We run remote-handling robots in laboratories and workshops, and we build and repair them ourselves. Our operators wear gloves that copy their hand movements, and the grippers we use now waste most of that. We need a robot right hand of human size, with its forearm, that bolts to the arms we already own. It picks up jars, plugs and hand tools, some of them oily, that were made for people. The thumb must be able to pinch against the index finger.

Work is indoors and dry. Our technicians carry hand tools only. They must be able to change a hand on the arm without opening it, and replace one motor without taking out the others. If either stop circuit opens, the drive must lose power.

| Need | Target or limit |
|---|---|
| Hands a year | 50 |
| Joint axes | 20: four in each finger, including sideways spread, and four in the thumb |
| Load on the pad of any one digit, held straight out | 0.25 kg |
| Load held in a wrapped grasp | 1 kg |
| Four straight fingers to a full fist | within 1 s |
| Base of palm to middle fingertip | 170 to 220 mm |
| Arm face to middle fingertip | at most 530 mm |
| Across the forearm, over everything that stands out | at most 130 mm |
| Mass | at most 2.0 kg |
| Arm face | ISO 9409-1-50-4-M6 |
| Supply | 12 V, 100 W, by our 4-pin GX20 plug |
| Data | RS-485 and two stop loops, by our 8-pin M12 A-coded plug |
| Wrist camera | one M4 thread on the palm side, facing the fingers |

# The design

The load that sizes the drives is 0.25 kg, or 2.45 N, on the pad of a straight finger. The pad's middle lies 19 mm beyond the last joint. With links of 41 and 32 mm in the longest finger, that asks 2.45 × 92 = 0.23 N m at the knuckle. A 1 kg object across four fingers is also 2.45 N each, on shorter levers. Nobody asks for knocks, but they'll happen, and the whole thumb hangs on one root, so I take 40 N at its tip.

**Where the motors go**

A servo with enough torque is about 20 × 34 × 26 mm, wider than a 19 mm finger. Even a 220 mm hand has a palm of only some 90 × 100 mm, which holds 13 by area with nothing left for the finger roots. So the motors go in the forearm and pull cords.

Twenty servos would need a fifth tier and bring the length to 515 mm, close to the limit. I let each outermost finger joint follow the middle one at two thirds, through two crossed cords. That leaves sixteen: three a finger and four for the thumb. They stand in four columns of four tiers, 39 mm each, round an air way with a 30 mm fan below.

I choose a 12 V bus servo with 1.0 N m at stall. A current limit of 0.42 A holds it to 0.48 N m, which on a spool of 3.15 mm radius is 150 N in the cord. Each spool's outer end runs in a bearing in the servo's plate, so this pull isn't overhung on the horn. The flexor's sheath stops in a screw adjuster. The extensor's stops on a spring set to 8 N, which takes up 2.5 mm of stretch.

**Cords round a knuckle**

Spread and knuckle bend could have a servo each, but then the bend would have about 0.17 N m of its own, and would lean on the next joint's cord to reach 0.23. Instead two servos share both axes: pulling together bends the finger, pulling apart swings it. The pair gives 0.33 N m. Their cords pass a polished sheave on the spread pin and then free acetal rollers on the knuckle pin, both with a lever of 4.8 mm.

The middle joint is the tight one. At a steady 0.2 N m the servo pulls 63 N, plus 8 N of preload. With friction of 0.05 in the sheath and 0.1 on steel, 58% arrives: 41 N. Dragging the extensor takes 12 N, and 29 N × 6.1 mm leaves 0.18 N m. The load asks 2.45 × (51 + 2/3 × 19) = 0.16 N m, since the coupled tip is carried by the same cord.

Friction decides this, so cords slide only on polished steel, ceramic or PTFE, and touch nylon only on the drums and lips next to their anchors.

Each finger hinge is a hardened pin in two flanged ball bearings, 4 mm at the knuckles and 3 mm further out. The knuckle is milled from 7075 aluminium, because its cheeks beside the rollers are only 1.9 mm thick. The links are nylon. A middle link has a separate side plate, located by two dowels, so it can slide over the hub of the joint below.

**The thumb's root**

The thumb swings through 90° on an upright post, and three more cord pairs must get past that swing. Led outside, they would wind up as it turns. I lead them up the hollow post, where they only twist.

The 40 N knock acts 112 mm from the upper bearing: 4.5 N m. At the weakest section under this load, 9.6 mm outside and 6 mm inside (74 mm³), that is 61 MPa. Printed nylon bears about 42, so the post is 7075 too.

**Carrying the hand**

The printed tower could carry the hand, but its height scatters, and it would fight the outer skin. So two rolled aluminium half shells carry everything between a turned flange and the wrist cap. The tower's head slides ±1.5 mm in the cap. With 1 kg in the palm and the forearm level, I take 7 N m with own weight. Even if each half shell works alone, that is about 6 MPa at the weakest place, beside the rear shell's window for the sockets.

Bolting the flange straight to the arm would hide the four M6 heads inside the forearm. A separate adapter plate therefore stays on the arm. The hand is pushed over it and its dowel, and three cone-point screws lock it from outside.

The cap's roof is 6 mm thick, since the whole hand stands on it by four M3 bolts that leave room for the sheaths and the thumb's post. A boss on the rim takes the camera's M4 insert.

**Making fifty a year**

There are 23 different nylon pieces, many with chambers and crossing cord ways. Moulds for all of them make no sense at 50 hands, so they are sintered in PA12. That asks for openings to shed the powder, running gaps of 0.2 to 0.3 mm, and bearing and pin seats reamed afterwards. Tower, bay and back cover are each located by one round seat and clocked by a slot. Pads are pressed NBR, which grips and stands oil, with flat backs or one sloping seam so that simple moulds part there. Rollers, spools and anchors are turned. The shells are laser-cut, then rolled.

**Wiring, assembly and service**

Four three-wire chains feed four servos each, through a 3 A fuse a chain. Two switches in series, one to each stop loop, cut the servos and leave the logic alive. The sheaths and plugs lie in the open channels between the columns.

Each digit is strung from the tip down, and its pads follow. The thumb's post goes into the neck and the fingers are pinned into the open palm. Neck, palm and cap are bolted together, then the tower slides in, then the servo units. Bay, flange and shells close the forearm. To change a motor, the shells come off sideways with the hand on the arm. For the eight motors behind the seams both must be off at once, and the hand then has to be supported, because the tower's head is loose in the cap. One screw and at most two plugs free the servo with its spool and plate. Its cords are tensioned again afterwards.

**Against the brief**

- Hands a year: 50 suits these processes; not costed.
- Joint axes: met, 20 with 16 motors.
- 0.25 kg on a pad: met by calculation, 0.16 N m needed against 0.18 at the worst joint. At the extreme tip it would need 0.18 and has nothing spare. The friction values are to be tested.
- 1 kg grasp: the drives have the torque; the grip is to be tested.
- Fist within 1 s: the middle joint's spool must also follow the knuckle, (4.8 × 95 + 6.1 × 105) / 3.15 = 348°, or 0.82 s at 71 rpm. Met without load; under load to be tested. The thumb's full sweep takes 1.2 s.
- Palm base to fingertip: met, 194 mm, within 170 to 220.
- Arm face to fingertip: met, 476 mm of at most 530.
- Across the forearm: met with the plugs out, 113 mm over boss and screw heads. With straight plugs in it is missed: the boss reaches 62 mm from the axis, which leaves 130 − 62 = 68 mm on the other side, but the power socket ends at 42 mm and a straight GX20 plug stands out over 30 mm more. Before release the plugs must come within those 68 mm. Angled plugs would do if they end within 68 − 42 = 26 mm of the power socket's rim and 68 − 39 = 29 mm of the data socket's, but the plugs are the buyer's, who has to agree. Otherwise both sockets must point sideways along the bay, which takes a new panel and window.
- Mass: estimated at 1.65 kg, perhaps 1.75; to be weighed.
- Supply: met, 16 × 0.42 A × 12 V = 81 W, plus about 1 W for fan and logic, of 100 W.
- Arm face, plugs and camera thread: met, with four M6 on a 50 mm circle round a 31.5 mm spigot, a 4-pin GX20 and an 8-pin M12 A-coded socket, and an M4 insert on the palm side that faces the fingers.
- Stop loops: the circuit provides for them; to be tested.
- Changing a hand from outside and replacing one motor: met, though eight of the motors need both shells off.
- Pinch with the index: the layout brings the pads together at about 19° to each other; to be tested.

Some weak spots remain. A straight finger should bear a side knock of about 20 N, but at 25 to 30 N the tongue at its middle joint comes near yield. The buyer has to say what knock a finger must bear; more takes a tongue thicker than 4.3 mm. A 40 N knock on the thumb puts 520 N on the post's upper bearing and 480 N on the lower, over their static rating of about 435 N, and may mark them. Before release their middles must stand at least 11.4 mm apart, not 9.3 as drawn, or both need a rating above 520 N. The thumb meets the middle finger only on its flank. There are no brakes, so after a stop only gear friction holds the grip. That can't stay, because a jar or tool could drop on someone: before release the grip must hold without power, and what that adds in mass, length and watts isn't counted above. To be worked out is a lock on each spool that closes when the servos' supply goes dead, and holds their steady 0.2 N m. For all sixteen the brief leaves 100 − 82 = 18 W, 530 − 476 = 54 mm and, at 1.75 kg, 0.25 kg: about 1.1 W and 16 g each. The model has none of these three changes yet: it still lacks a hold without power, the post's bearings are still the same ones 9.3 mm apart, and its two sockets still let straight plugs stand out too far. Joint angles come from the servos' encoders, so cord stretch shows as error. The joints are open to dust, and the knuckle bearings have no shields, so their life in a workshop is to be tested. Some walls round the sheath sockets in the palm are only about 0.5 mm thick, so the sheaths' ends bear on the socket floors instead.

design.py (build123d, millimetres) builds the pieces and their assembly, and ends with product, the parts list, where each made piece names the folder of its shop programs. Part 1 of 4:

FILE: design.py
"""Tendon-driven right hand: 20 axes, worked by 16 bus servos in the forearm."""
import functools
import math
from collections import defaultdict, namedtuple

from build123d import *


# ---- Hinges. A link's own frame: origin on its lower hinge, X along the pin, Z along the link, palm side at -Y.
Bearing = namedtuple("Bearing", "name bore d w flange lip")
F683, MF104, F694 = Bearing("Bearing", 3, 7, 3, 8.1, 0.8), Bearing("Knuckle bearing", 4, 10, 3, 11.2, 0.6), Bearing("Spread bearing", 4, 11, 4, 12.5, 1)
F6700, MF106 = Bearing("Post bearing", 10, 15, 4, 16.5, 0.8), Bearing("Spool bearing", 6, 10, 3, 11.2, 0.6)
Hinge = namedtuple("Hinge", "radius width bearing pin sink boss", defaults=(0,))  # sink: how deep its caps lie in the link; boss: how far its bearing seats stand out under them
MCP, PIP, DIP = Hinge(7.5, 19, MF104, 16, 1.2), Hinge(7, 17.8, F683, 16, 1.2), Hinge(6.5, 16.4, F683, 14, 1.4)
CMC, SEAT_BOSS_R = Hinge(9, 19, MF104, 18, 1.2, 1), 7  # its bearings lie out in the thick caps, which leaves room for the post's cheeks
PRESS, SLIP = 0.05, 0.01  # a nylon seat is reamed so much under its pin or bearing; a pin or journal is so much under its bearing's bore
REAM_STOCK = 0.02  # nylon seats are drawn with only this much for the tool; the build files leave a quarter of a millimetre a side
REAMER_LEAD, DRILL_POINT = 0.5, 0.3  # a blind hole is drilled so much deeper than it is reamed; the point's length in diameters
BEARING_PROUD = 0.3  # the flange stands proud and centres the cap
GAP, LEAD_IN = 0.3, 0.3  # running gap between sintered pieces; chamfer at the mouths of seats
SLOT_FLOAT = 0.5  # a sintered piece is located by one round seat and clocked by a slot, in which the second peg may stray so far each way
CAP_T, CMC_CAP_T = 1.4, 2.4  # the discs that shut in bearings and pin
SIDE_GAP, DRUM_RIM, DRUM_GROOVE = 0.2, 0.8, 1.1  # a rim stands between each cord groove and the running gap beside a tongue
TONGUE, PARTING = 2.3, 3.5  # half the tongue in a tip's fork; where a middle link's side plate begins
LINK_TONGUE, HUB_PLAY = (-1.5, 2.8), 0.5  # the faces of the tongue in a middle link's fork, counted toward the side plate; its hubs' play in the bearing seats
LANE, TIP_LANE = (face + SIDE_GAP + DRUM_RIM + DRUM_GROOVE / 2 for face in (-LINK_TONGUE[0], TONGUE))  # the grooves of a middle link and of a tip
COUPLING_LANE, COUPLING_RIM = LINK_TONGUE[1] + DRUM_GROOVE / 2, 4.6  # the groove of a tongue's own drum, and the radius of its rim
WINDOW, CLEVIS, CLEVIS_GAP, CLEVIS_R, CLEVIS_T = 5.6, 5.3, 3.4, 4.7, 5  # half widths at the knuckle; the clevis's radius, and half its stem's thickness
ROLLER_W, ROLLER_PITCH, ROLLER_BORE, ROLLER_GROOVE, ROLLER_RIM = 2.1, 2.2, 4.1, 1.1, 0.4  # the rims stand so far over the cord's middle
IDLER_LANE = LINK_TONGUE[1] + 0.1 + ROLLER_W / 2  # the roller on which the IP cords cross the thumb's MCP
KNUCKLE, KNUCKLE_W, KNUCKLE_LUG, SPREAD_PIN = 17, 6.8, 4.2, 18  # spread axis to MCP axis; the knuckle's half width; radius of its lugs; length of its pin
KNUCKLE_FLANK, KNUCKLE_FILLET, KNUCKLE_WEB, KNUCKLE_PRESS = (5.2, 7.6, 8.8), 2.2, (6.1, 8.1), 0.04  # heights of its flank's corners; of the web over the sheave; its pins' holes are reamed so much under
KNUCKLE_SLOT, WEB_SLOT, WEB_SLOT_X, HOOD = 3.2, (4.2, 2.5), 2.3, (7.1, 3)  # the cords' way over that web and through it; the back and the height of the hood
EYELET_D, EYELET_L, EYELET_BORE, EYELET_FLARE, EYELET_FLANGE = 3, 3, 1.5, 3, (3.6, 0.6)  # the ceramic eyelet that centres the PIP cords on their roller
EYELET_Z = KNUCKLE_WEB[0] - EYELET_FLANGE[1] + EYELET_L / 2
SHEAVE_W, SHEAVE_LANE, SHEAVE_HUB, SHEAVE_SLOT = 5, 1.5, 5, 0.9  # the spread sheave: a groove each side for the knuckle cords, and a slot between for the PIP cords
SHEAVE_GAP = SHEAVE_W + SIDE_GAP  # between the knuckle's lugs
TOOTH, TOOTH_H, NOSE, NOSE_Y, NOSE_BACK = 0.9, 2.4, 6.2, 3.4, 7.7  # back stops: free side and height of the tooth in a tongue's rebate; length, underside and highest point of the nose in a tip's notch
PALM_FACE, PAD_H, BACK_R, CROWN = -4.3, 3.1, 3.3, 1.1  # a link's pad seat, the pad on it, the corners of its back, and how far the back arches
CHAMBER, CHAMBER_BACK, CHAMBER_END, KEY_H = 5.5, 5.6, 11.5, 1  # the chamber in a proximal link where cords are tied, and the pad's key
PAD_NICK = (3.6, 1.3)  # the slot across a proximal pad's upper edge
TIP, TIP_DOME, TIP_SEAM, TIP_CLAMP = 25, 6, 9, 13.5  # length, rounded end, slope of the pad seam, screw's place
CLAMP_SINK, LINK_CLAMP, TIP_SCREW = 1.4, 8, 6  # counterbore and lengths of the screws that hold the cord anchors
ANCHOR_D, ANCHOR_L, ANCHOR_END, TAKE_UP = 4, 8.5, 2.2, 1  # a cord anchor, its thread's place, and the travel left to it in a fingertip
ANCHOR_SLOT = ANCHOR_D + 0.2
TIP_KNOT = (TIP_LANE, 0.3, 19.8)  # where a fingertip's coupling cords end
PLATE_SCREW_Y, PLATE_SCREW_ENDS, PLATE_SCREW_SEAT = 3.4, (10.3, 9.5), 6.6  # side plate's screws
DOWEL_D, DOWEL_L, DOWEL_Y, DOWEL_ENDS = 2, 6, 5.2, (7.5, 10.7)  # and its two dowels
DOWEL_POSITION = 0.05  # link's and plate's dowel holes are drilled and reamed through the two sides of one bush plate
PILOT_20, PILOT_22, PILOT_29 = 1.6, 1.7, 2.3  # pilot holes of the 2, 2.2 and 2.9 tapping screws
SMALL_SCREW, SCREW_ROOM, HEAD_SUNK = 9.5, 0.7, 0.1  # length of the 2.2 screws; room under a screw's point; a countersunk head's depth

# ---- Cords. A drum: the cord, its radius on the drum, the angle at which it leaves, and the bend and offset at the lip or pin that it then passes.
# Where a cord slides, it bends only round polished steel or ceramic, or in PTFE; nylon lips touch it only beside its anchor.
Drum = namedtuple("Drum", "cord radius leave bend offset", defaults=(0, 0, 0))
ORANGE, WHITE = 1.0, 0.7
CORD_LOOK = {ORANGE: "#e8891c plastic cord", WHITE: "#e6e5e2 plastic cord"}
SHEATH, FERRULE_D, FERRULE_L, FERRULE_END, CORD_HOLE = 2, 3, 4, 0.6, 1.5  # a sheath's brass end spreads its thrust on the nylon
FERRULE_SOCKET = 3.5  # as sintered: the ferrule is bedded in epoxy, centred by a wire through the cord's hole
LINER, CORD_WAY, LIP_FLARE = 1.5, 3.6, 80  # the PTFE liners in the thumb's post; half width of a link's cord slots; how far a funnel's lips curl
ROLLER_DRUM, JOINT_DRUM = Drum(ORANGE, 4.8), Drum(WHITE, 6.1, 45, 3, 0.6)
DIP_DRUM, COUPLING = Drum(WHITE, 5.25, 55, 2.5, 0.6), 2 / 3  # DIP turns two thirds as far as PIP
COUPLING_DRUM, CROSSING_W = Drum(WHITE, COUPLING * DIP_DRUM.radius, 88), 1.6  # the width of the grooves in which the coupling cords cross
GUIDE_D, GUIDE_L, LONG_GUIDE, SHORT_GUIDE, GLUE_PLAY = 3, 10, 16, 8, 0.05  # the hardened guide pins, and their play in the reamed holes in which they are glued
LONG_FLOOR, SHORT_FLOOR, PIN_LEAD = 7, 1.4, 0.2  # how far past a link's middle the long and the short ones go; the lead-in of their holes
CLEVIS_GUIDES = {MCP: (2.6, 6.6), CMC: (2.5, 8)}  # a guide pin's place: so far aside of a hinge and so far from it
SPREAD_GUIDE, LINK_GUIDE, THUMB_GUIDE = (4.2, 6.6), (1.3, 9.4), (1.3, 10.1)
TIE_PIN, TIE_WIDE, HITCH_PITCH = (2.8, 14), 3.3, 0.8  # y and z of the pin round which the knuckle and CMC cords are tied; the extensors' place along it; two hitches side by side
TIE_BOSS, TIE_BOSS_R = 4.3, 2.6  # the bosses that carry its ends
SHEATH_BEND, SHEATH_RUB, GUIDE_RUB = 260, 0.05, 0.1  # degrees of bend in a sheath and its liner; a cord's friction on PTFE and on polished steel
# Degrees that a flexor and its extensor are bent round steel and ceramic.
GUIDED = {"spread": (100, 75), "mcp": (100, 75), "pip": (185, 105), "thumb swing": (0, 0), "thumb cmc": (60, 60), "thumb mcp": (135, 60), "thumb ip": (230, 60)}

# ---- Digits, from the middle of the forearm's rim. Spread is taken from the seat's own tilt; at the spread "shut" the fingers close side by side.
Finger = namedtuple("Finger", "root yaw tilt shut spread mcp pip proximal middle")
SHORT, LONG = (38, 30), (41, 32)  # lengths of the proximal and the middle link
FINGERS = {
    "little": Finger((-31.2, 0.3, 86.5), 9, -18, 8, 2, 87, 66, *SHORT),
    "ring": Finger((-13, 0.2, 99), 6.5, -7, 0, -5, 76, 73, *SHORT),
    "middle": Finger((7, 0, 101.5), 4, -4, 0, 3, 0, 0, *LONG),
    "index": Finger((26.3, 0, 98.7), 2.5, 5, -6, 9, 0, 0, *SHORT),
}
SPREAD_RANGE, MCP_RANGE, PIP_RANGE = (-20, 20), (-10, 95), (0, 105)  # from straight
FANNED, LEANED, PINCH_LEAN = (-4, -4, 4, 9), ((-20, -20, -20, -19), (20, 18, 20, 20)), -19  # spreads: of the open hand, all to one side or the other, and of the index in a pinch
SEAT_TOP, SEAT_BOTTOM, SEAT_W, SEAT_LUG = -7, -13, 8.8, 5.2  # a finger's seat in the palm
SEAT_SLOT = [(7, SEAT_TOP), (7, 0.7), (8.5, 2.3), (9.6, 5.3), (9.6, KNUCKLE + 6)]  # half the room in which the knuckle swings
SEAT_OPEN = {"little": (-12, 4), "ring": (-8.5, -1.5)}  # out to this x and from this height a seat's outer wall is left off, where it would run out in a fin
SEAT_LEAN, SEAT_SPLAY = 7, 3  # the knuckle cords' sheaths lean in along the sheave's tangents; all six are splayed, which leaves walls between their sockets
THUMB_ROOT, THUMB_STEM = (16.5, -2.5, 34.5), 14  # where the stem leaves the swing axis; its length
THUMB_SWING, THUMB_LEAN, THUMB_ROLL, THUMB_MCP, THUMB_IP = 29, 53, -136, 50, 14
METACARPAL, THUMB_PROXIMAL = 28, 35
SWING_RANGE, CMC_RANGE, THUMB_RANGE, IP_RANGE = (-18, 72), (-38, 22), (0, 90), (-30, 90)
POST_D, POST_BORE, POST_FOOT, POST_BASE_D, POST_CLEVIS_T = F6700.bore, 6, -2.4, 15, 6.2  # the thumb's hollow post; half its head's thickness
POST_CLEVIS = CLEVIS + CMC.boss  # half its clevis's width
POST_BEARINGS, POST_SHOULDER, POST_BASE_GAP = (7.7, 17), 11.4, 1.5  # its bearings' lower faces; its shoulder; how far its base stands over the neck
POST_JOURNAL, POST_RELIEF = POST_D - SLIP, 0.2  # its journal, and the depth of the round relief at its shoulder
POST_UNDER, POST_COVE, POST_FLARE, POST_FILLET = -5, 3, 18, 2.2  # its head's underside, from the root; the coves under the head; how its flanks open from the base; its inside corners
POST_GAP_RAMP, POST_GAP_CORNER = (3.9, 8), 1.5  # so far under the CMC's pin the floor of the rollers' gap rises at 45 degrees; the gap's corners
HEX_AF, HEX_CORNERS, HEX_ENDS, HEX_PILOT, POST_SPIGOT = 8.5, 9.6, (-1.2, 5.6), 8.6, 8.2  # its hexagon foot, the drilled hole from which the drum's socket is broached, and the foot's round end
SNAP_WIRE, SNAP_GROOVE, SNAP_GAP, SNAP_Z = 0.8, 0.5, 2, 7.1  # DIN 7993 A10, under the lower bearing
SWING_R, SWING_DRUM_D, SWING_GROOVES, SWING_GROOVE_W, SWING_ENDS = 8, 18, (1.2, -1.2), 1.4, (-7.4, 5.2)
SWING_PIN_R, SWING_PIN_L, SWING_POCKET_D, SWING_POCKET_R = 7.1, 12, 5, 5.1  # the pin round which both swing cords are tied, and the pocket behind it
SWING_STOP_R, SWING_STOP_LEAN, SWING_STOP_D, SWING_STOP_DEPTH, LINER_HOLE = 2, 10, 2.1, 2.2, 1.55  # the six sheaths' stops in the drum's floor aim up the post's bore
SWING_HEADING, SWING_BRIDGE = 60, (11.5, 18.5)  # where the swing's own two sheaths stop under the cap

# ---- Palm. An outline's points: x, z, and how strongly the edge is rounded there.
PALM = [(0, 22.5, .1), (-12, 22.5, .1), (-20, 22.7, .15), (-28, 25.7, .3), (-31.7, 30.5, .5), (-33.6, 37, .8), (-36.3, 50, 1), (-39, 64, 1), (-41.6, 79, 1),
        (-42.2, 87, 1), (-41.3, 92, .9), (-37.5, 95, .7), (-28, 100, .7), (-20, 106.5, .7), (-10, 110.5, .6), (2, 112, .6), (16, 111.4, .6), (25, 109.8, .6),
        (31.5, 107.3, .6), (36, 103, .5), (37.8, 97, .4), (37.7, 88, .4), (37, 76, .5), (36.2, 63, .6), (35, 50, .6), (32.5, 35, .5), (28, 25.7, .3), (20, 22.7, .15), (12, 22.5, .1)]
BACK = [*PALM[:23], (38.5, 64, .4), (43, 55, .2), (45.7, 46.5, .2), (42.5, 39, .2), (35.3, 29.5, .2), (28, 25.2, .2), *PALM[27:]]
THENAR = [(18, 22.7, 1), (8, 22.5, 1), (-1, 22.6, 1), (-6, 26, 1), (-7.7, 34, 1), (-7.6, 45, 1), (-4.6, 53, 1), (2, 59.5, 1), (12, 64, 1), (22, 66, 1), (32, 65, 1),
          (39, 59, 1), (43, 51, 1), (44, 45, 1), (41, 38.5, 1), (35, 29.5, 1), (28, 25.2, 1)]
PALM_FRONT, PALM_SPLIT, PALM_BACK, PALM_WALL = -10, 10.5, 15.5, 2
FRAME_ROWS = [(PALM_FRONT, 3.2), (-8.5, 1.7), (-6, 0.6), (-2.5, 0), (2, 0), (6.5, 0.1), (PALM_SPLIT, 1)]  # y, inset of the outline
BACK_ROWS = [(PALM_SPLIT, 1), (12.3, 2), (13.8, 3.6), (14.9, 5.8), (PALM_BACK, 8.5)]
PAD_ROWS = [(PALM_FRONT, 3.3), (-11.3, 4.2), (-12.5, 5.8), (-13.5, 8.2), (-14.2, 11.5)]
PALM_HOLLOW, PALM_HOLLOW_R, PALM_HOLLOW_Y = (5, 70), 110, -12.2  # the cup of the palm
THENAR_APEX, THENAR_FULL, THENAR_FRONT, THENAR_WALL, THENAR_FLOOR = (20, 42), -6, -33, 2, 27.5
MOUTH = [(27, 68), (21, 63.5), (14.8, 58.5), (12.4, 50.5), (14.4, 43), (19.7, 37), (27, 33), (34, 31.2), (50, 30.5)]  # edge of the thumb's opening
MOUTH_LAND = [(13.5, -27), (15.5, -22.5), (18, -19), (21, -15), (22.5, -11.5), (23, -9)]  # x and y of the cut that leaves its upper lip a land of about 0.8
BACK_THIN, BACK_LEAN, MOUTH_BACK = -42, 0.009, 16.4  # the back deepens from this x toward the thumb, which swings into it
SOCKET = [(7.5, 10), (7.5, 50), (12, 59), (22, 63.5), (50, 67), (50, 10)]  # room for the thumb's root
FOOT_X, FOOT_Y, FOOT_Z, FOOT_TOP = (-22, 6.5), 9.5, 18, 30  # the palm's spigot in the neck
WRIST_X, WRIST_Y, WRIST_PITCH = (-15, -0.5), 7, (3.3, 2.2)  # window for the fingers' sheaths, and their grid
WRIST_BOLTS = [(x, y) for x in (-18.5, 3) for y in (-6, 6)]
BACK_SCREWS = [(-28, 38), (-34, 60), (-2.5, 92), (17, 92), (32.5, 70.5), (3.5, 43)]
BACK_PEGS, BACK_SEAT, BACK_SCREW = [(-18.5, 27), (7.5, 91.5)], 11.7, 6.5
PEG_SEAT, BACK_CLEAR, BACK_SINK_D = (2.7, 2.5), 2.8, 4.8  # width and depth of a peg's seat; the screws' holes and counterbores in the back cover
THENAR_SCREWS = [(-1.5, 35), (-1.5, 47)]
PAD_KEYS = [(-22, 48), (-24, 72), (22, 84)]

# ---- Neck and cap
NECK_W, NECK_D, NECK_R, NECK_TOP, NECK_EAR, NECK_LIP = 57.4, 28, 3, 22, 24, 19.2
NECK_FLAT, NECK_BEVEL, NECK_BOSS_D = 20, 4, 19.5
CAP_H, CAP_TOP_R, CAP_R, CAP_SKIRT, CAP_BORE_R = 9.7, 31.3, 48.5, 45, 45.7
CAP_WALL, CAP_ROOF, WRIST_BOLT_L = 3, 6, 20  # its cone; its roof, which carries the whole hand on four bolts; their length
CAP_BOSS, CAP_BOSS_R = 12, 43.3  # half width and inner face of the four bosses in its skirt
CAP_RIB, HEAD_FLOAT, HEAD_SLOT = 3, 1.5, 2.6  # the ribs between which the tower's head slides; how far, each way; its slots for the cap's screws
BOSS_D, BOSS_H, BOSS_Y = 24, 20.7, -50  # the round boss on the rim

# ---- Forearm: its length, and all inside the sleeve
SLEEVE_D, SLEEVE_T, SEAM = 100, 1.5, 0.3  # two half shells, which meet at the sides
SLEEVE_BORE, SLEEVE_EDGE = SLEEVE_D - 2 * SLEEVE_T, 0.3  # its cut edges are broken so much
ARM_FACE, ARM_PCD, ARM_PILOT, ARM_SPIGOT, ARM_DOWEL, ARM_BOLTS = 7, 50, 31.5, 3, 6, (45, 135, 225, 315)  # tool side of ISO 9409-1-50-4-M6
ADAPTER_D, ADAPTER_PLAY, ADAPTER_T, ADAPTER_BORE, M6_CLEAR, ARM_SINK_D, ARM_SINK = 70, 0.06, 10, 25, 6.6, 11, 7  # the plate that stays on the arm
ARM_DOWEL_L, ARM_DOWEL_OUT, DOWEL_OVER, DOWEL_SLIP = 20, 6, 0.01, 0.05  # its m6 dowel clocks it on the arm, and the hand on it; the dowel's oversize, and its hole's in the flange
LOCK_SCREWS, LOCK_Z, LOCK_D, LOCK_L, LOCK_POINT, LOCK_HOLE = (90, 210, 330), 12, 5, 12, 1.25, 5.5  # three cone-point screws hold the hand on it
VEE_R, VEE_FLOOR, VEE_DROP = 32.6, 1, 0.2  # its 90 degree groove lies below their axes, so that they draw the flange down
FLANGE_FOOT, FLANGE_TOP = ARM_FACE + 1, ARM_FACE + ADAPTER_T + 2
FLANGE_SCREW_R, FLANGE_SCREWS, FLANGE_SINK, FLANGE_SINK_D, M3_CLEAR = 41.5, (30, 160, 230, 310), 4.5, 6.5, 3.4
FLANGE_PILOT_D, FLANGE_PILOT_H, FLANGE_EDGE, BAY_DOWEL_R, BAY_DOWEL_DEPTH = 75, 1.5, 0.5, 43, 5  # centre and clock the bay
BAY_H, TOWER_FOOT, TIER_H, TIERS, HEAD_CLEAR, HEAD_T = 39, 4, 39, 4, 3, 10  # the stack above the flange; the tower's head stands HEAD_T deep in the cap
TOWER_Z, TOWER_H = FLANGE_TOP + BAY_H, TOWER_FOOT + TIERS * TIER_H
RIM = TOWER_Z + TOWER_H + HEAD_CLEAR + CAP_SKIRT
SIDES, CORNERS = (0, 90, 180, 270), (45, 135, 225, 315)  # the tower's columns of servos, and the open channels between them
SLEEVE_SCREWS = [(side + turn) % 360 for side in SIDES for turn in (-10, 10)]  # into the flange and into the cap
SLEEVE_SCREW_Z, SLEEVE_TAP, SLEEVE_DRILL = (FLANGE_FOOT + 5.5, RIM - CAP_SKIRT + HEAD_T / 2), 6, 7.5
NOTCH_PLAY = 0.2  # the front shell's notch round the boss
SLEEVE_WINDOW, SLEEVE_WINDOW_Z = (96, 29, 4), FLANGE_TOP + 17.5  # for the plugs and the sockets' nuts: degrees, height and corner
VENT, VENT_TURNS, VENT_Z = (4, 24), (70, 80, 90, 100, 110), RIM - CAP_SKIRT - 15  # the fan's outlet
SERVO_W, SERVO_H, SERVO_D, SERVO_AXIS, SERVO_FACE = 20, 34, 23, 9.5, 33.3  # XC330 case, shaft end down; its face's radius in the tower
SERVO_HOLES, HORN_D, HORN_H, HORN_PCD = [(8, -7.5), (-8, 22.5)], 16, 3, 12
POCKET_PLAY, TOWER_WALL, TOWER_R, CHIMNEY, HEAD_W, HEAD_FROM = 0.2, 1.8, 38, 18, 8, 24  # the tower: pockets, foot, air way and the four lugs of its head
POST_R, TIE_D, TIE_SINK, TIE_SCREW, CEILING, BUS_WAY_R = 34, 7, 1, 13, 4.7, 25  # its posts stand in the bay's ceiling
TIE_PLAY, TIE_CLEAR = 0.3, 3.6  # a post's play in a seat that locates it; the holes of their screws
RISER_X, RISER_R, RISER_PITCH, RISER_FROM, RISER_TOP = 18.3, 38, 2.2, 42, RIM - 35  # the sheaths rise in the channels, beside the servos' way out
MOUNT_W, MOUNT_T, MOUNT_SCREW, MOUNT_R, BRIDGE_R = 22.6, 2.6, 26.9, 48, 7.5  # a servo's plate, its one screw, its outline in the sleeve, and its bridge
LUG_LEAN, LUG_ENDS, LUG_W, LUG_FLOOR = 24, (14, 22.5), 7.4, 1.5  # its two lugs: their lean, and their ends along the cords from the spool
ADJUSTER_L, ADJUSTER_OUT, ADJUSTER_HEAD, LOCK_NUT, STOP_DEPTH = 12, 3, (5, 4), 1.5, 2.5  # the flexor's M3 adjuster, with 6 mm of travel; depth of a sheath in it
PLUNGER_D, PLUNGER_HEAD, PLUNGER_TRAVEL, PLUNGER_HOLE = 3, (6.2, 3.5), (-0.5, 2.5), 1.5  # the extensor's sprung stop, from where it is set
CLIP_D, CLIP_GROOVE, CLIP_T = 6, 2.3, 0.6  # DIN 6799
SPRING_D, SPRING_WIRE, SPRING_COILS, SPRING_FREE, SHEAR_MODULUS = 4.6, 0.5, 8, 14.5, 81500  # 1.15 N/mm: 8 N as set, 5 N when it has taken up 2.5 mm
SPRING_L = LUG_ENDS[1] - LUG_ENDS[0] - LUG_FLOOR - PLUNGER_TRAVEL[0]
PRELOAD = SHEAR_MODULUS * SPRING_WIRE ** 4 / (8 * SPRING_COILS * (SPRING_D - SPRING_WIRE) ** 3) * (SPRING_FREE - SPRING_L)
CLIP_Z = -SPRING_L - LUG_FLOOR - PLUNGER_TRAVEL[1]  # the clip's upper face, from under the plunger's head
PLUG, PLUG_AT, PLUG_DEPTH, BUS_D = (6.5, 3.8, 9.5), (8, -14), 4.5, 1.3  # JST EHR-3; y and z of a servo's two sockets, and their depth; one bus wire
SPOOL_CORE, SPOOL_FLANGE, SPOOL_RIM, SPOOL_GROOVE, SPOOL_WALLS, SPOOL_PILOT = 2.8, 16, 12, 2.1, (2, 0.8, 0.8), (3.9, 1)
KNOT_BORE, KNOT_FLOOR, KNOT_HOLE, KNOT_MOUTH = 3, 1, 1.2, (2, 0.4)  # the closed pocket for both knots; the hole from each groove into it, and the spot that eases its mouth
HORN_PIN, HORN_PIN_L, HORN_PIN_IN, GUARD_END = 1.55, 4, 2.2, 2.5  # the holes of the spring pins that drive a spool; their length, and their depth in the horn; where the plate's cord guard ends
SPOOL_R, SPOOL_L = SPOOL_CORE + ORANGE / 2, sum(SPOOL_WALLS) + 2 * SPOOL_GROOVE
SPOOL_LANES = (HORN_H + SPOOL_L - SPOOL_WALLS[2] - SPOOL_GROOVE / 2, HORN_H + SPOOL_WALLS[0] + SPOOL_GROOVE / 2)  # the flexor's lies next to the bearing
BRIDGE = (HORN_H + SPOOL_L + GAP, HORN_H + SPOOL_L + GAP + MF106.w)
BAY_R, BAY_WALL, BAY_RING, PANEL_Y, PANEL_T, FAN_PAD = 48, 2.2, 3, 31, 2, 2  # the electronics' bay
HATCH_Z, HATCH_POST, HATCH_CORNER, GUSSET = (5, 33), 7, 3, 10  # its three hatches: their heights, and degrees from each screw's post; the gussets of the board's bosses
SOCKET_Z, POWER_X, DATA_X, INLET_X, INLET_PITCH = 17, 4, -24, 25.3, 4.3
BOARD_R, BOARD_FLAT, BOARD_T, BOARD_Z, BOARD_HOLE_R, BOARD_HOLES = 36.5, 12, 1.6, 4.5, 32.5, (175, 243, 290, 340)
BOARD_HOLE_D, BUS_PLUGS = 2.7, [(-16, -17.5), (-16, -6.5), (-16, -1), (-16, -12)]  # middles of the board's connectors
POWER_PLUG, DATA_PLUG, FAN_PLUG = (24.5, 2.5), (-1.5, -28.5), (21.5, -21.5)
LOOMS = [((0, -21, 16), (1, 0, 0), 27), ((0, 4, 15), (1, 0.7, 0), 27), ((-19.3, 6, 26), (0, 1, 0.4), 35), None]  # each chain's way past the fan: a point, its heading, and where it rises
POWER_PITCH, BUS_PITCH, SIGNAL_PITCH = 3.96, 2.5, 2  # JST VH, EH and PH
# The servos, column by column from +X, each from the top down.
SERVOS = {drive: n for n, drive in enumerate(["thumb cmc", "thumb mcp", "thumb ip", "index pip", "index mcp", "index spread", "thumb swing", "ring pip",
                                              "ring mcp", "ring spread", "little pip", "little mcp", "little spread", "middle pip", "middle mcp", "middle spread"])}
VOLTS, SERVO_AMPS, SERVO_RATED, SERVO_PEAK, SERVO_SPEED = 12, 0.5, 0.2, 0.48, 426  # what the wiring allows a servo; N m steady, and at the 0.42 A limit that keeps a cord to 150 N; degrees a second

# ---- Bought units: fan, power socket and data socket
FAN_S = 30  # side of the square frame
FAN_T = 10  # depth of the frame
FAN_P = 24  # pitch of the four screw holes
FAN_HOLE = 3.2  # screw hole
FAN_FL = 5  # thickness of each of the two flanges
FAN_BORE = 27.6  # air duct's inner diameter
FAN_HUB = 16  # rotor hub's diameter
FAN_BLADES = 7  # blades
FAN_ARMS = 3  # struts that hold the motor
FAN_ARM = 1.8  # depth of the struts
FAN_WIRE = 1.0  # lead's outer diameter
CIRCULAR_GX_RING = 4  # pins on the circle
CIRCULAR_GX_MID = 0  # pins in the middle, 0 or 1
CIRCULAR_GX_PC = 11  # pins' circle
CIRCULAR_GX_PIND = 2  # pin diameter
CIRCULAR_GX_THREAD = 20  # thread, pitch 1 mm
CIRCULAR_GX_FLAT = 9.3  # from the axis to the flat on the thread
CIRCULAR_GX_FRONT = 13  # from the panel's back to the front end
CIRCULAR_GX_FLANGE = 24  # flange diameter
CIRCULAR_GX_FT = 2.5  # flange thickness
CIRCULAR_GX_REAR = 20  # diameter behind the flange
CIRCULAR_GX_BACK = 8.5  # from the panel's back to the insert's end
CIRCULAR_GX_CUP = 5  # length of the solder cups
CIRCULAR_GX_L = 26.5  # length overall
CIRCULAR_GX_INSIDE = 17  # bore for the plug
CIRCULAR_GX_NUT = 23  # nut across flats
CIRCULAR_GX_NUTT = 2  # nut thickness
CIRCULAR_CONNECTOR_SPOTS = [(-1.206, 2.472), (-2.684, 0.599), (-2.141, -1.725), (0.014, -2.75), (2.159, -1.704), (2.678, 0.625), (1.181, 2.484), (0, 0)]  # contacts' places, x and y
CIRCULAR_CONNECTOR_PIND = 0.8  # pin diameter of the plug
CIRCULAR_CONNECTOR_KEYS = [90]
CIRCULAR_CONNECTOR_RIBS = []
CIRCULAR_CONNECTOR_KEYW = 0.9
CIRCULAR_CONNECTOR_MATE = 12  # inner thread, which takes the screw of a cable plug with pins, pitch 1 mm
CIRCULAR_CONNECTOR_CORE = 8.4  # insert diameter
CIRCULAR_CONNECTOR_DEEP = 9  # depth of the room for the plug
CIRCULAR_CONNECTOR_THREAD = 16  # thread in the panel
CIRCULAR_CONNECTOR_FLAT = 7  # from the axis to the flat on that thread
CIRCULAR_CONNECTOR_FACE = 10  # front end above the seat
CIRCULAR_CONNECTOR_TAIL = 9  # housing behind the seat
CIRCULAR_CONNECTOR_CUP = 4  # length of the solder ends
CIRCULAR_CONNECTOR_L = 23  # length overall
CIRCULAR_CONNECTOR_FLANGE = 20  # flange diameter
CIRCULAR_CONNECTOR_FZ = -3  # where the flange begins
CIRCULAR_CONNECTOR_FT = 3  # flange thickness
CIRCULAR_CONNECTOR_NUT = 19  # nut across flats
CIRCULAR_CONNECTOR_NZ = 2  # where the nut begins
CIRCULAR_CONNECTOR_NUTT = 3  # nut thickness

CUT, KEEP = Mode.SUBTRACT, Mode.INTERSECT
UP = (Align.CENTER, Align.CENTER, Align.MIN)
ALONG_X = Plane.YZ  # revolves and extrusions along a hinge pin
FRONT = Plane.XZ  # seen from the palm side; its normal is -Y


def sin(degrees):
    return math.sin(math.radians(degrees))


def cos(degrees):
    return math.cos(math.radians(degrees))


def polar(r, degrees, z=0):
    return (r * cos(degrees), r * sin(degrees), z)


# ---------------------------------------------------------------- features, used inside BuildPart
def block(x, y, z, mode=Mode.ADD):
    with Locations((min(x), min(y), min(z))):
        Box(abs(x[1] - x[0]), abs(y[1] - y[0]), abs(z[1] - z[0]), align=Align.MIN, mode=mode)


def rod(start, end, d, mode=Mode.ADD):
    way = Vector(end) - Vector(start)
    with Locations(Plane(start, z_dir=way)):
        Cylinder(d / 2, way.length, align=UP, mode=mode)


def barrel(x0, x1, r, z=0, mode=Mode.ADD):
    rod((x0, 0, z), (x1, 0, z), 2 * r, mode)


def turned(profile, at=Plane.XY, mode=Mode.ADD):
    """Revolves (radius, height) points about the normal of a plane."""
    with BuildPart() as round_body:
        with BuildSketch(Plane.XZ):
            Polygon(*profile, align=None)
        revolve(axis=Axis.Z)
    add(at.location * round_body.part, mode=mode)


def prism(plane, outline, start, end, mode=Mode.ADD):
    """Extrudes a polygon or a sketch between two heights over a plane."""
    with BuildPart() as straight_body:
        with BuildSketch(plane.offset(start)):
            Polygon(*outline, align=None) if isinstance(outline, list) else add(outline)
        extrude(amount=end - start, dir=plane.z_dir)
    add(straight_body.part, mode=mode)


def bore(mouth, way, d, depth, lead=LEAD_IN):
    """A hole with a chamfer at its mouth."""
    turned([(0, -0.2), (d / 2 + lead + 0.2, -0.2), (d / 2, lead), (d / 2, depth), (0, depth)], Plane(mouth, z_dir=way), CUT)


def long_bore(mouth, way, d, depth, toward):
    """The second seat of a pair: a slot that points toward the first, with a chamfer at its mouth."""
    with BuildPart() as slot:
        for z, lead in ((-0.2, LEAD_IN + 0.2), (LEAD_IN, 0), (depth, 0)):
            with BuildSketch(Plane.XY.offset(z)):
                SlotCenterToCenter(2 * SLOT_FLOAT, d + 2 * lead)
        loft(ruled=True)
    add(Plane(mouth, x_dir=Vector(toward) - Vector(mouth), z_dir=way).location * slot.part, mode=CUT)


def pin_hole(bearing, ends, z=0):
    """A hinge pin's seat between two faces along X, with a lead-in at both."""
    r, (x0, x1) = (bearing.bore - PRESS - REAM_STOCK) / 2, sorted(ends)
    turned([(0, x0 - 1), (r + LEAD_IN, x0 - 1), (r + LEAD_IN, x0), (r, x0 + LEAD_IN), (r, x1 - LEAD_IN), (r + LEAD_IN, x1), (r + LEAD_IN, x1 + 1), (0, x1 + 1)],
           Plane((0, 0, z), z_dir=(1, 0, 0)), CUT)


def blind_hole(d, y, z, mouth, end):
    """The reamed hole, along X, of a pin that reaches from the face at mouth to x = end."""
    r, depth = (d - REAM_STOCK) / 2, abs(end - mouth) + REAMER_LEAD
    turned([(0, -0.1), (r + PIN_LEAD + 0.1, -0.1), (r, PIN_LEAD), (r, depth), (0, depth + DRILL_POINT * d)], Plane((mouth, y, z), z_dir=(end - mouth, 0, 0)), CUT)


def bearing_seat(bearing, face, way, reach, through):
    """Seat of a flanged bearing whose outer face lies at face; way points out of the seat."""
    r, flange, lip = (bearing.d - PRESS - REAM_STOCK) / 2, bearing.flange / 2 + 0.1, bearing.lip
    turned([(0, reach), (flange, reach), (flange, -lip), (r + 0.2, -lip), (r, -lip - 0.2), (r, -through), (0, -through)], Plane(face, z_dir=way), CUT)


def guide_slit(x, z=0, way=1):
    """Opens a flexor guide's hole toward the large hinge at z, where only a skin would stand between them."""
    with Locations(Pos(0, 0, z) * Rot(X=math.degrees(math.atan2(LINK_GUIDE[0], way * LINK_GUIDE[1])))):
        block(x, (-1, 1), (MCP.radius, LINK_GUIDE[1]), CUT)


def ferrule_socket(mouth, way, depth, through, mode=CUT):
    """A ferrule's socket, and the cord's hole beyond it, which flares where the cord comes out."""
    r, hole = FERRULE_SOCKET / 2, CORD_HOLE / 2
    turned([(0, -0.5), (r + 0.15, -0.5), (r + 0.15, 0), (r, 0.3), (r, depth), (hole, depth), (hole, through - 0.8), (hole + 0.35, through + 0.1), (0, through + 0.1)], Plane(mouth, z_dir=way), mode)


def countersink(mouth, way, d, head, through):
    """A clearance hole for a countersunk screw, whose head ends just under the face."""
    turned([(0, -1), (head / 2 + 0.1, -1), (head / 2 + 0.1, HEAD_SUNK + 0.1), (d / 2 + 0.1, HEAD_SUNK + 0.1 + (head - d) / 2), (d / 2 + 0.1, through), (0, through)], Plane(mouth, z_dir=way), CUT)


# ---------------------------------------------------------------- hinges and cord ways
def bearing_face(hinge):
    return hinge.width / 2 - hinge.sink + hinge.boss + BEARING_PROUD


def back(hinge):
    return min(hinge.radius, MCP.radius) - 0.15


def crest(lower, upper):
    return (back(lower) + back(upper)) / 2 + CROWN


def pad_edge(hinge):
    """Where a link's palm face comes clear of the hinge's barrel."""
    return math.sqrt((hinge.radius + GAP) ** 2 - PALM_FACE ** 2)


def guided(drum, guide, d=GUIDE_D):
    """The drum, with its cord leaving along the cross tangent to a guide of that diameter."""
    bend = (d + drum.cord) / 2
    leave = math.atan2(guide[1], guide[0]) - math.acos((drum.radius + bend) / math.hypot(*guide))
    return Drum(drum.cord, drum.radius, math.degrees(leave), bend, guide[0] - bend)


def straight(drum, leave=0):
    """The drum, with its cord running straight on from it."""
    return Drum(drum.cord, drum.radius, leave)


def funnel_path(drum):
    """(y, z, heading) where a cord that has left the drum's back side starts to bend, and where it runs straight along the link."""
    a = drum.leave
    if not drum.bend:
        return []
    run = (drum.radius * cos(a) - drum.offset - drum.bend * (1 - cos(a))) / sin(a)
    y, z = drum.radius * cos(a) - run * sin(a), drum.radius * sin(a) + run * cos(a)
    return [(y, z, a), (drum.offset, z + drum.bend * sin(a), 0)]


def groove_sides(lane):
    return lane - DRUM_GROOVE / 2, lane + DRUM_GROOVE / 2


def funnel(drum, lane, depth):
    """A slot with rounded lips in that lane, which leads a cord pair from the link's own drum to its anchor."""
    (x0, x1), end, lip = groove_sides(lane), funnel_path(drum)[1][1], drum.bend - drum.cord / 2 - 0.2
    on_lip = lambda a: (drum.offset + drum.bend - lip * cos(a), end - lip * sin(a))
    if drum is DIP_DRUM:  # its lips stand out into the groove
        for s in (-1, 1):
            rod((x0 - 0.2, s * (drum.offset + drum.bend), end), (x1 + 0.2, s * (drum.offset + drum.bend), end), 2 * lip - 0.1)
    with BuildSketch() as slot:
        with BuildLine():
            Polyline((0, depth), (on_lip(0)[0], depth), on_lip(0))
            ThreePointArc(on_lip(0), on_lip(LIP_FLARE / 2), on_lip(LIP_FLARE))
            Polyline(on_lip(LIP_FLARE), (on_lip(LIP_FLARE)[0], 5), (0, 5))
            mirror(about=Plane.YZ)
        make_face()
    prism(ALONG_X, slot.sketch, x0, x1, CUT)


def flexor_way(x, end, z=0, way=1, mouth=((-4, 5), (1.6, 6.2)), guide=LINK_GUIDE):
    """The slot in which flexors run from a hinge's palm side round the back of a guide pin."""
    y, far = -guide[0], guide[1]
    prism(ALONG_X, [(u, z + way * v) for u, v in (mouth[0], (y, far), (y + 0.6, end), (1.6, end), *mouth[1:])], *sorted(x), CUT)


def trunk(length, lower, upper):
    """A link's tapering body: flat on the palm side, with an arched back and rounded shoulders."""
    rows = [(0, lower.width, back(lower)), (length / 2, (lower.width + upper.width) / 2, crest(lower, upper)), (length, upper.width, back(upper))]
    with BuildPart() as body:
        for z, width, top in rows:
            with BuildSketch(Plane.XY.offset(z)) as section:
                with Locations((0, PALM_FACE - 1)):
                    Rectangle(width, top - PALM_FACE + 1, align=(Align.CENTER, Align.MIN))
                fillet(section.vertices().group_by(Axis.Y)[-1], BACK_R)
        loft()
        split(bisect_by=FRONT.offset(-PALM_FACE), keep=Keep.BOTTOM)
    return body.part


def fork_barrel(hinge):
    half, r = hinge.width / 2 - hinge.sink, hinge.radius
    for s in (-1, 1):
        barrel(s * half, s * (half + 3), r + GAP, mode=CUT)  # room for the cap
    turned([(0, -half), (r - 0.4, -half), (r, -half + 0.4), (r, half - 0.4), (r - 0.4, half), (0, half)], ALONG_X)
    if hinge.boss:
        barrel(-half - hinge.boss, half + hinge.boss, SEAT_BOSS_R)


def fork_seats(hinge):
    for s in (-1, 1):
        bearing_seat(hinge.bearing, (s * bearing_face(hinge), 0, 0), (s, 0, 0), 2, bearing_face(hinge) - 1)


def fork(hinge, slot, lane, drum=JOINT_DRUM):
    """The lower end of a middle link or tip: a lug each side of the slot. Its cord drum is the floor of a groove in one lug, with a wall on both sides."""
    fork_barrel(hinge)
    for x in (slot, groove_sides(lane)):
        barrel(*x, hinge.radius + GAP, mode=CUT)
        block(x, (0, 10), (-1, 3), CUT)
    funnel(drum, lane, 10)
    barrel(*groove_sides(lane), drum.radius - WHITE / 2)
    fork_seats(hinge)


def tongue(hinge, z, faces):
    """The upper end of a link: a tongue for the next link's fork."""
    for s, x in zip((-1, 1), sorted(faces)):
        barrel(x, s * 12, hinge.radius + GAP, z, CUT)
        block((x, s * 12), (0, 10), (z - 3.2, z + 1), CUT)
    barrel(*faces, hinge.radius, z)


def hub_r(hinge):
    return hinge.bearing.d / 2 - HUB_PLAY


def hub_ends(hinge, side):
    """The hubs of a proximal link's tongue reach into the next link as far as its bearings, so that the pin has a long seat. In the thumb a roller takes one hub's place."""
    reach = bearing_face(hinge) - hinge.bearing.w - GAP
    return -side * reach, side * (reach if hinge is PIP else LINK_TONGUE[1])


def tip_tongue_ends(hinge, side):
    """The ends of the pin's seat in a tip's tongue. The thumb's drive cords pull beside the tongue, so it has a hub on its other side that keeps the pin from tilting."""
    return hub_ends(hinge, side)[0] if hinge is PIP else -side * TONGUE, side * TONGUE


def stop_rebate(hinge, z, flexion, side):
    """The rebate in a tongue for the next link's tooth, which meets its end when the joint is straight."""
    r, a = hinge.radius - TOOTH_H - GAP, flexion + 2
    with BuildSketch() as rebate:
        with Locations((0, z)):
            Polygon((0, 0), (10, 0), (10, 10), (-10, 10), (r * cos(a) - 7 * sin(a), r * sin(a) + 7 * cos(a)), (r * cos(a), r * sin(a)), align=None)
            Circle(r, mode=CUT)
    prism(ALONG_X, rebate.sketch, *sorted((side * LINK_TONGUE[0], side * (TOOTH + GAP))), CUT)


def nose(hinge, z, extension):
    """A tongue's nose, which meets the end of the tip's notch when the joint is bent right back."""
    with BuildPart() as stop:
        with BuildSketch(FRONT.offset(-NOSE_Y)) as plan:
            Rectangle(2 * TONGUE, NOSE, align=(Align.CENTER, Align.MIN))
            fillet(plan.vertices().group_by(Axis.Y)[-1], TONGUE - 0.6)
        extrude(amount=NOSE_Y - back(hinge))
        with Locations(Rot(X=-extension)):
            block((-5, 5), (NOSE_BACK, 12), (-12, 12), CUT)
    add(Pos(0, 0, z) * Rot(X=extension) * stop.part)


def anchor_y(top, screw, room=0):
    """Where a cord anchor lies; room: how much further its screw can draw it."""
    return top - CLAMP_SINK - screw + (ANCHOR_D - room) / 2


def anchor_seat(z, top, screw, lane, room=0):
    """A slot from the palm side for a cord anchor, whose long end lies across that lane. Its screw comes from the back."""
    side = math.copysign(1, lane)
    y, r, x = anchor_y(top, screw, room) + room, ANCHOR_SLOT / 2, (-side * (ANCHOR_END + 0.15), side * (ANCHOR_L - ANCHOR_END + 0.1))
    rod((0, top - CLAMP_SINK, z), (0, 10, z), 5.3, CUT)
    rod((0, 0, z), (0, 10, z), 2.8, CUT)
    rod((x[0], y - 0.1, z), (x[1], y - 0.1, z), 2 * r, CUT)
    block(x, (-8, y - 0.1), (z - r, z + r), CUT)
    if not room:  # the cords' way to it, and room for their hitches
        block((lane - 1, lane + 1), (-8, y + r + 1), (z - r - 1.1, z + r + 1.1), CUT)
        block(groove_sides(lane), (-1.9, y + r + 0.5), (9.6, z), CUT)


def tie_holes(z, places, end=-2):
    """Small holes in a link's palm side, beside a hinge."""
    for x in places:
        rod((x, -9, z), (x, end, z), 1.3, CUT)


def roller_r(drum):
    return drum.radius + ROLLER_RIM


def clevis_guides(hinge):
    return [(s * CLEVIS_GUIDES[hinge][0], -CLEVIS_GUIDES[hinge][1]) for s in (-1, 1)]

# ---------------------------------------------------------------- finger and thumb pieces
def knuckle_outline():
    """The knuckle seen from the palm side."""
    low, high, neck = KNUCKLE_FLANK
    touch = polar(KNUCKLE_LUG, math.degrees(math.atan2(low, KNUCKLE_W) - math.acos(KNUCKLE_LUG / math.hypot(low, KNUCKLE_W))))
    with BuildSketch() as shape:
        with BuildLine():
            RadiusArc((0, -KNUCKLE_LUG), touch, -KNUCKLE_LUG)
            Polyline(touch, (KNUCKLE_W, low), (KNUCKLE_W, high), (CLEVIS, neck), (CLEVIS, KNUCKLE + CLEVIS_R), (0, KNUCKLE + CLEVIS_R))
            mirror(about=Plane.YZ)
        make_face()
        fillet(shape.vertices().filter_by_position(Axis.Y, neck - 0.1, neck + 0.1), KNUCKLE_FILLET)
    return shape.sketch


def spread_guides():
    return [(s * SPREAD_GUIDE[0], SPREAD_GUIDE[1]) for s in (-1, 1)]


def knuckle_holes():
    """(mouth, direction, diameter, depth, lead-in) of the holes of its two hinge pins and four guide pins."""
    guide, across, through = GUIDE_D + GLUE_PLAY, (-1, 0, 0), (0, -1, 0)
    return [((CLEVIS, 0, KNUCKLE), across, MCP.bearing.bore - KNUCKLE_PRESS, 2 * CLEVIS, LEAD_IN), ((0, CLEVIS_T, 0), through, F694.bore - KNUCKLE_PRESS, 2 * CLEVIS_T, LEAD_IN),
            *(((KNUCKLE_W, y, KNUCKLE + z), across, guide, 2 * KNUCKLE_W, 0) for y, z in clevis_guides(MCP)),
            *(((x, CLEVIS_T, z), through, guide, 2 * CLEVIS_T, PIN_LEAD) for x, z in spread_guides())]


@functools.cache
def make_knuckle():
    """It carries the whole finger and the pull of six cords on a section that its pins leave small, so it is milled from aluminium. Its hood keeps the cords on their rollers, and stops the link."""
    room, (under, over) = roller_r(ROLLER_DRUM) + GAP, KNUCKLE_WEB
    with BuildSketch() as side:
        with Locations((0, KNUCKLE)):
            Circle(CLEVIS_R)
            Polygon((-CLEVIS_T, -30), (CLEVIS_T, -30), (CLEVIS_T, -HOOD[1]), (HOOD[0], -HOOD[1]), (HOOD[0], 0), (-CLEVIS_R, 0), (-CLEVIS_R, -room), (-CLEVIS_T, -room), align=None)
    with BuildPart() as knuckle:
        prism(FRONT, knuckle_outline(), -HOOD[0], CLEVIS_T)
        prism(ALONG_X, side.sketch, -10, 10, KEEP)
        block((-CLEVIS_GAP, CLEVIS_GAP), (-10, room), (KNUCKLE - room, 30), CUT)
        block((-10, 10), (-SHEAVE_GAP / 2, SHEAVE_GAP / 2), (-10, under), CUT)
        with BuildSketch(Plane.XY.offset(over)):
            RectangleRounded(2 * CLEVIS_GAP, KNUCKLE_SLOT, 1.5)
        extrude(amount=KNUCKLE - over, mode=CUT)
        with BuildSketch(Plane.XY.offset(under)):
            with GridLocations(2 * WEB_SLOT_X, 0, 2, 1):
                SlotOverall(*WEB_SLOT, rotation=90)
            Circle((EYELET_D + GLUE_PLAY) / 2)
        extrude(amount=over - under + 0.1, mode=CUT)
        for hole in knuckle_holes():
            bore(*hole)
    return knuckle.part


def link_side(length, lower, upper, z):
    """Half a link's width at that height."""
    return (lower.width + (upper.width - lower.width) * z / length) / 2


def link_guides(length, lower):
    """(y, z) of the pins in a proximal link or the metacarpal: flexor guides, and the tie pin."""
    y, z = LINK_GUIDE
    return [(-y, z)] * (lower is MCP) + [(-y, length - z), TIE_PIN]


def proximal_link(length, lower, upper, side):
    """side: the side from which its pins go in, and the lane of the coupling cords or the idler; the next link's drive cords take the other lane."""
    finger, window = lower is MCP, WINDOW + lower.boss
    roller, extension, flexion = (ROLLER_DRUM, MCP_RANGE[0], PIP_RANGE[1]) if finger else (JOINT_DRUM, CMC_RANGE[0], THUMB_RANGE[1])
    with BuildPart() as link:
        add(trunk(length, lower, upper))
        fork_barrel(lower)
        barrel(-window, window, roller_r(roller) + GAP, mode=CUT)
        prism(ALONG_X, [(0, 0), (-18 * sin(40), 18 * cos(40)), (-12, -12), (12, -12), (12 * cos(extension), -12 * sin(extension))], -window, window, CUT)
        with BuildSketch() as relief:  # for the clevis's cheeks in a fist
            Circle(7)
            Rectangle(10, 20, align=(Align.MIN, Align.CENTER), mode=CUT)
        for s in (-1, 1):
            prism(ALONG_X, relief.sketch, *sorted((s * (CLEVIS_GAP - 0.5), s * window)), CUT)
        with BuildSketch() as mouth:
            with Locations((0, 4.1)):
                Ellipse(3, 1.2)
        prism(FRONT, mouth.sketch, 2, 9, CUT)
        fork_seats(lower)
        tongue(upper, length, [side * x for x in LINK_TONGUE])
        stop_rebate(upper, length, flexion, side)
        barrel(*hub_ends(upper, side), hub_r(upper), length)
        block((-CHAMBER, CHAMBER), (-5, CHAMBER_BACK), (CHAMBER_END, length - CHAMBER_END), CUT)
        for s in (-1, 1):
            block((s * TIE_BOSS, s * CHAMBER), (TIE_PIN[0] - TIE_BOSS_R, CHAMBER_BACK), (CHAMBER_END, TIE_PIN[1] + TIE_BOSS_R))
        block((-CORD_WAY, CORD_WAY), (ROLLER_DRUM.radius - 1.2, roller.radius + 0.7), (0, CHAMBER_END + 1), CUT)  # the extensors run straight
        for s, lane in [(-side, LANE)] + [(side, IDLER_LANE)] * (not finger):
            flexor_way((s * (lane - 1.15), s * (lane + 0.55)), CHAMBER_END + 0.5, length, -1)
            rod((0 if finger else s * ROLLER_PITCH, roller.radius, 0), (s * lane, JOINT_DRUM.radius, length), WHITE + 0.7, CUT)
        for y, z in link_guides(length, lower):
            blind_hole(GUIDE_D + GLUE_PLAY, y, z, side * link_side(length, lower, upper, z), -side * LONG_FLOOR)
        if finger:
            guide_slit((lower.width / 2 - lower.sink, 12))
            flexor_way((-3, 3), CHAMBER_END + 0.5, mouth=((-4, 3.5), (0, 0), (1.6, 0)))
            tie_holes(pad_edge(lower) - 0.4, (-5.1, 5.1), -3.5)
            inner, outer = groove_sides(COUPLING_LANE)
            barrel(inner, outer, COUPLING_DRUM.radius - WHITE / 2, length)
            barrel(outer, outer + DRUM_RIM, COUPLING_RIM, length)
            corner = length - COUPLING_DRUM.radius - 0.7  # the coupling cords go in across the tongue, and down to the tie pin
            barrel(-0.6, outer, 0.85, corner, CUT)
            rod((0.3, 2.8, length - CHAMBER_END - 1), (0.3, 0, corner), 1.6, CUT)
            tie_holes(length - pad_edge(upper) + 0.3, (0.1,), 0.5)  # a needle turns them round the corner through this
            tie_holes(length - pad_edge(upper) - 0.3, (5.3,))
        else:
            prism(ALONG_X, [(-6.2, 3), (-6.2, 9.7), (-3.5, 9.7), (-2.4, CHAMBER_END + 1), (1.5, CHAMBER_END + 1), (-3, 3)], -TIE_BOSS, CORD_WAY, CUT)  # the flexors' way
            for x in zip(LINK_TONGUE, (-LONG_FLOOR - REAMER_LEAD, 12)):
                guide_slit([side * v for v in x], length, -1)
        pin_hole(upper.bearing, hub_ends(upper, side), length)
    return link.part


@functools.cache
def make_proximal_link():
    return proximal_link(SHORT[0], MCP, PIP, 1)


@functools.cache
def make_long_proximal_link():
    return proximal_link(LONG[0], MCP, PIP, 1)


@functools.cache
def make_metacarpal():
    return proximal_link(METACARPAL, CMC, MCP, -1)


def plate_screws(length, upper):
    return [(PLATE_SCREW_Y, PLATE_SCREW_ENDS[0]), (0 if upper is DIP else PLATE_SCREW_Y, length - PLATE_SCREW_ENDS[1])]


def plate_dowels(length, upper):
    """Diameter, ends along X and places of the two pins that locate a side plate. In the thumb they are the flexor's guides as well."""
    if upper is DIP:
        return DOWEL_D, (0, DOWEL_L), [(DOWEL_Y, z) for z in (DOWEL_ENDS[0], length - DOWEL_ENDS[1])]
    return GUIDE_D, (-SHORT_FLOOR, SHORT_GUIDE - SHORT_FLOOR), [(-THUMB_GUIDE[0], z) for z in (THUMB_GUIDE[1], length - THUMB_GUIDE[1])]


def dowel_holes(length, upper, side, in_plate):
    d, ends, spots = plate_dowels(length, upper)
    for y, z in spots:
        blind_hole(d, y, z, side * PARTING, side * ends[in_plate])


def crossing(length):
    """The coupling cords run straight from drum to drum: their angle to the link, and where they cross."""
    both = COUPLING_DRUM.radius + DIP_DRUM.radius
    return math.degrees(math.asin(both / length)), length * COUPLING_DRUM.radius / both


def crossing_window(length):
    """Where those grooves pass the end of the anchor's slot they have no floor. The wall on both sides of this window still stops the anchor."""
    angle, z = crossing(length)
    half = [((CROSSING_W / 2 + (v - z) * sin(angle)) / cos(angle), v) for v in (length / 2 + s * ANCHOR_SLOT / 2 for s in (-1, 1))]
    return half + [(-y, v) for y, v in half[::-1]]


@functools.cache
def middle_whole(length, lower, upper, side):
    """A middle link before its side plate is parted from it. Cords to the next hinge run along the parting."""
    rim, cheek = side * (LINK_TONGUE[0] - SIDE_GAP), side * (PARTING if upper is DIP else IDLER_LANE + ROLLER_W / 2 + SIDE_GAP)
    with BuildPart() as link:
        add(trunk(length, lower, upper))
        fork(lower, (rim, cheek), -side * LANE)
        block((rim, side * TOOTH), (lower.radius - TOOTH_H, back(lower)), (0, lower.radius))
        tongue(upper, length, (-TONGUE, TONGUE))
        nose(upper, length, 0 if upper is DIP else IP_RANGE[0])
        if upper is PIP:
            barrel(*tip_tongue_ends(upper, side), hub_r(upper), length)
        pin_hole(upper.bearing, tip_tongue_ends(upper, side), length)
        anchor_seat(length / 2, crest(lower, upper), LINK_CLAMP, -side * LANE)
        if upper is DIP:
            barrel(cheek, hub_ends(lower, side)[1] + side * SIDE_GAP, COUPLING_RIM + GAP, mode=CUT)  # room for the coupling drum's rim
            angle, z = crossing(length)
            for s in (-1, 1):
                with Locations(Pos(0, 0, z) * Rot(X=s * angle)):
                    block((side * LINK_TONGUE[1], side * groove_sides(TIP_LANE)[1]), (-CROSSING_W / 2, CROSSING_W / 2), (1 - z, length - z - 4), CUT)
            prism(ALONG_X, crossing_window(length), side * ANCHOR_END, side * PARTING, CUT)
        else:
            lane = [side * (TIP_LANE + x) for x in (-0.7, 0.8)]
            for z, way in ((0, 1), (length, -1)):
                flexor_way(lane, length / 2, z, way, guide=THUMB_GUIDE)
            block(lane, (JOINT_DRUM.radius - 0.6, JOINT_DRUM.radius + 0.6), (2, length - 2), CUT)  # the extensor runs straight
        tie_holes(pad_edge(lower) - 0.2, (-5, 5.3), -3.3)
        tie_holes(pad_edge(lower) + 0.5, (-0.3,), -3)
        for y, z in plate_screws(length, upper):
            rod((side * PARTING, y, z), (side * (PLATE_SCREW_SEAT - SMALL_SCREW - SCREW_ROOM), y, z), PILOT_22, CUT)
            rod((side * PARTING, y, z), (side * 12, y, z), 2.4, CUT)
            rod((side * PLATE_SCREW_SEAT, y, z), (side * 12, y, z), 4.5, CUT)
    return link.part


def middle_link(length, lower, upper, side):
    with BuildPart() as link:
        add(middle_whole(length, lower, upper, side))
        block((side * PARTING, side * 12), (-12, 12), (-12, length + 12), CUT)
        block((side * (PARTING - 0.3), side * 12), (back(upper) - 0.5, 12), (0, length - upper.radius - 1), CUT)  # seam
        dowel_holes(length, upper, side, False)
    return link.part


def side_plate(length, lower, upper, side):
    with BuildPart() as plate:
        add(middle_whole(length, lower, upper, side))
        block((side * PARTING, -side * 12), (-12, 12), (-12, length + 12), CUT)
        dowel_holes(length, upper, side, True)
    return plate.part


@functools.cache
def make_middle_link():
    return middle_link(SHORT[1], PIP, DIP, 1)


@functools.cache
def make_long_middle_link():
    return middle_link(LONG[1], PIP, DIP, 1)


@functools.cache
def make_thumb_link():
    return middle_link(THUMB_PROXIMAL, MCP, PIP, -1)


@functools.cache
def make_side_plate():
    return side_plate(SHORT[1], PIP, DIP, 1)


@functools.cache
def make_long_side_plate():
    return side_plate(LONG[1], PIP, DIP, 1)


@functools.cache
def make_thumb_side_plate():
    return side_plate(THUMB_PROXIMAL, MCP, PIP, -1)


def oval(z, half, y0, y1, fullness, count=28):
    """A section between an ellipse (fullness 2) and a rectangle."""
    bend = lambda v: math.copysign(abs(v) ** (2 / fullness), v)
    turns = [360 * (k + 0.5) / count - 90 for k in range(count)]
    points = [(half * bend(cos(t)), (y0 + y1) / 2 + (y1 - y0) / 2 * bend(sin(t)), z) for t in turns]
    return Wire([Edge.make_spline(points, periodic=True, parameters=list(range(count + 1)))])


@functools.cache
def tip_skin(hinge):
    """A fingertip with its pad. The pad's side runs up toward the nail."""
    half, top, pulp, straight = hinge.width / 2, back(hinge), PALM_FACE - PAD_H, TIP - TIP_DOME
    rows = [(straight * t, half - 0.45 * t, pulp + 1.8 * t ** 4, top - 0.5 * t ** 3) for t in (k / 7 for k in range(8))]
    _, w, y0, y1 = rows[-1]
    rows += [(straight + TIP_DOME * sin(a), w * cos(a) ** 0.8, 1.2 + (y0 - 1.2) * cos(a) ** 1.25, 1.2 + (y1 - 1.2) * cos(a)) for a in (18, 35, 50, 63, 74, 82)]
    return Solid.make_loft([oval(*row, 3.6) for row in rows])


def tip_seam(hinge):
    return Plane((0, PALM_FACE, pad_edge(hinge)), x_dir=(1, 0, 0), z_dir=(0, -cos(TIP_SEAM), sin(TIP_SEAM)))


def tip_key(hinge):
    return (TIP_CLAMP + 5.8 - pad_edge(hinge)) / cos(TIP_SEAM)


def take_up(hinge):
    """A fingertip's anchor is the tensioner of its coupling cords: they pass behind it, and the screw in the nail draws it back."""
    return TAKE_UP if hinge is DIP else 0


def tip_top(hinge):
    return back(hinge) - 0.15


def tip_link(hinge, side):
    drum, slot = DIP_DRUM if hinge is DIP else JOINT_DRUM, TONGUE + SIDE_GAP
    with BuildPart() as tip:
        add(tip_skin(hinge))
        prism(tip_seam(hinge), [(-15, -15), (15, -15), (15, 30), (-15, 30)], 0, 10, CUT)
        with BuildSketch() as notch:
            with Locations((0, 1)):
                RectangleRounded(2 * slot, 2 * (NOSE - 1), slot - 0.6)
        prism(FRONT, notch.sketch, -10, 0.2 - NOSE_Y, CUT)
        fork(hinge, (-slot, slot), side * TIP_LANE, drum)
        if hinge is PIP:  # the tongue's hub slides in through this channel
            way_in = hub_r(hinge) + GAP
            block((0, tip_tongue_ends(hinge, side)[0] - side * SIDE_GAP), (-way_in, way_in), (-hinge.radius - 1, 0), CUT)
        prism(tip_seam(hinge), [(-15, 0), (15, 0), (15, 30), (-15, 30)], 0, 10, CUT)  # the funnel's lip ends at the pad
        anchor_seat(TIP_CLAMP, tip_top(hinge), TIP_SCREW, side * TIP_LANE, take_up(hinge))
        if take_up(hinge):  # the cords' way over it to their knots
            x, y, z = TIP_KNOT
            prism(ALONG_X, [(-1, 8), (1, 8), (1.5, 9.3), (4.2, TIP_CLAMP - 1.3), (4.2, TIP_CLAMP + 1.3), (1.2, TIP_CLAMP + 3.5), (-1, TIP_CLAMP + 3.5)], x - 0.75, x + 0.75, CUT)
            rod((x, y, TIP_CLAMP), (x, y, z), CORD_HOLE + 0.1, CUT)
            rod((x, -8, z), (x, y + 1.7, z), 3.2, CUT)
        with Locations(tip_seam(hinge)):
            rod((0, tip_key(hinge), 1), (0, tip_key(hinge), -KEY_H - 1), 3.2, CUT)  # for the pad's key
    return tip.part
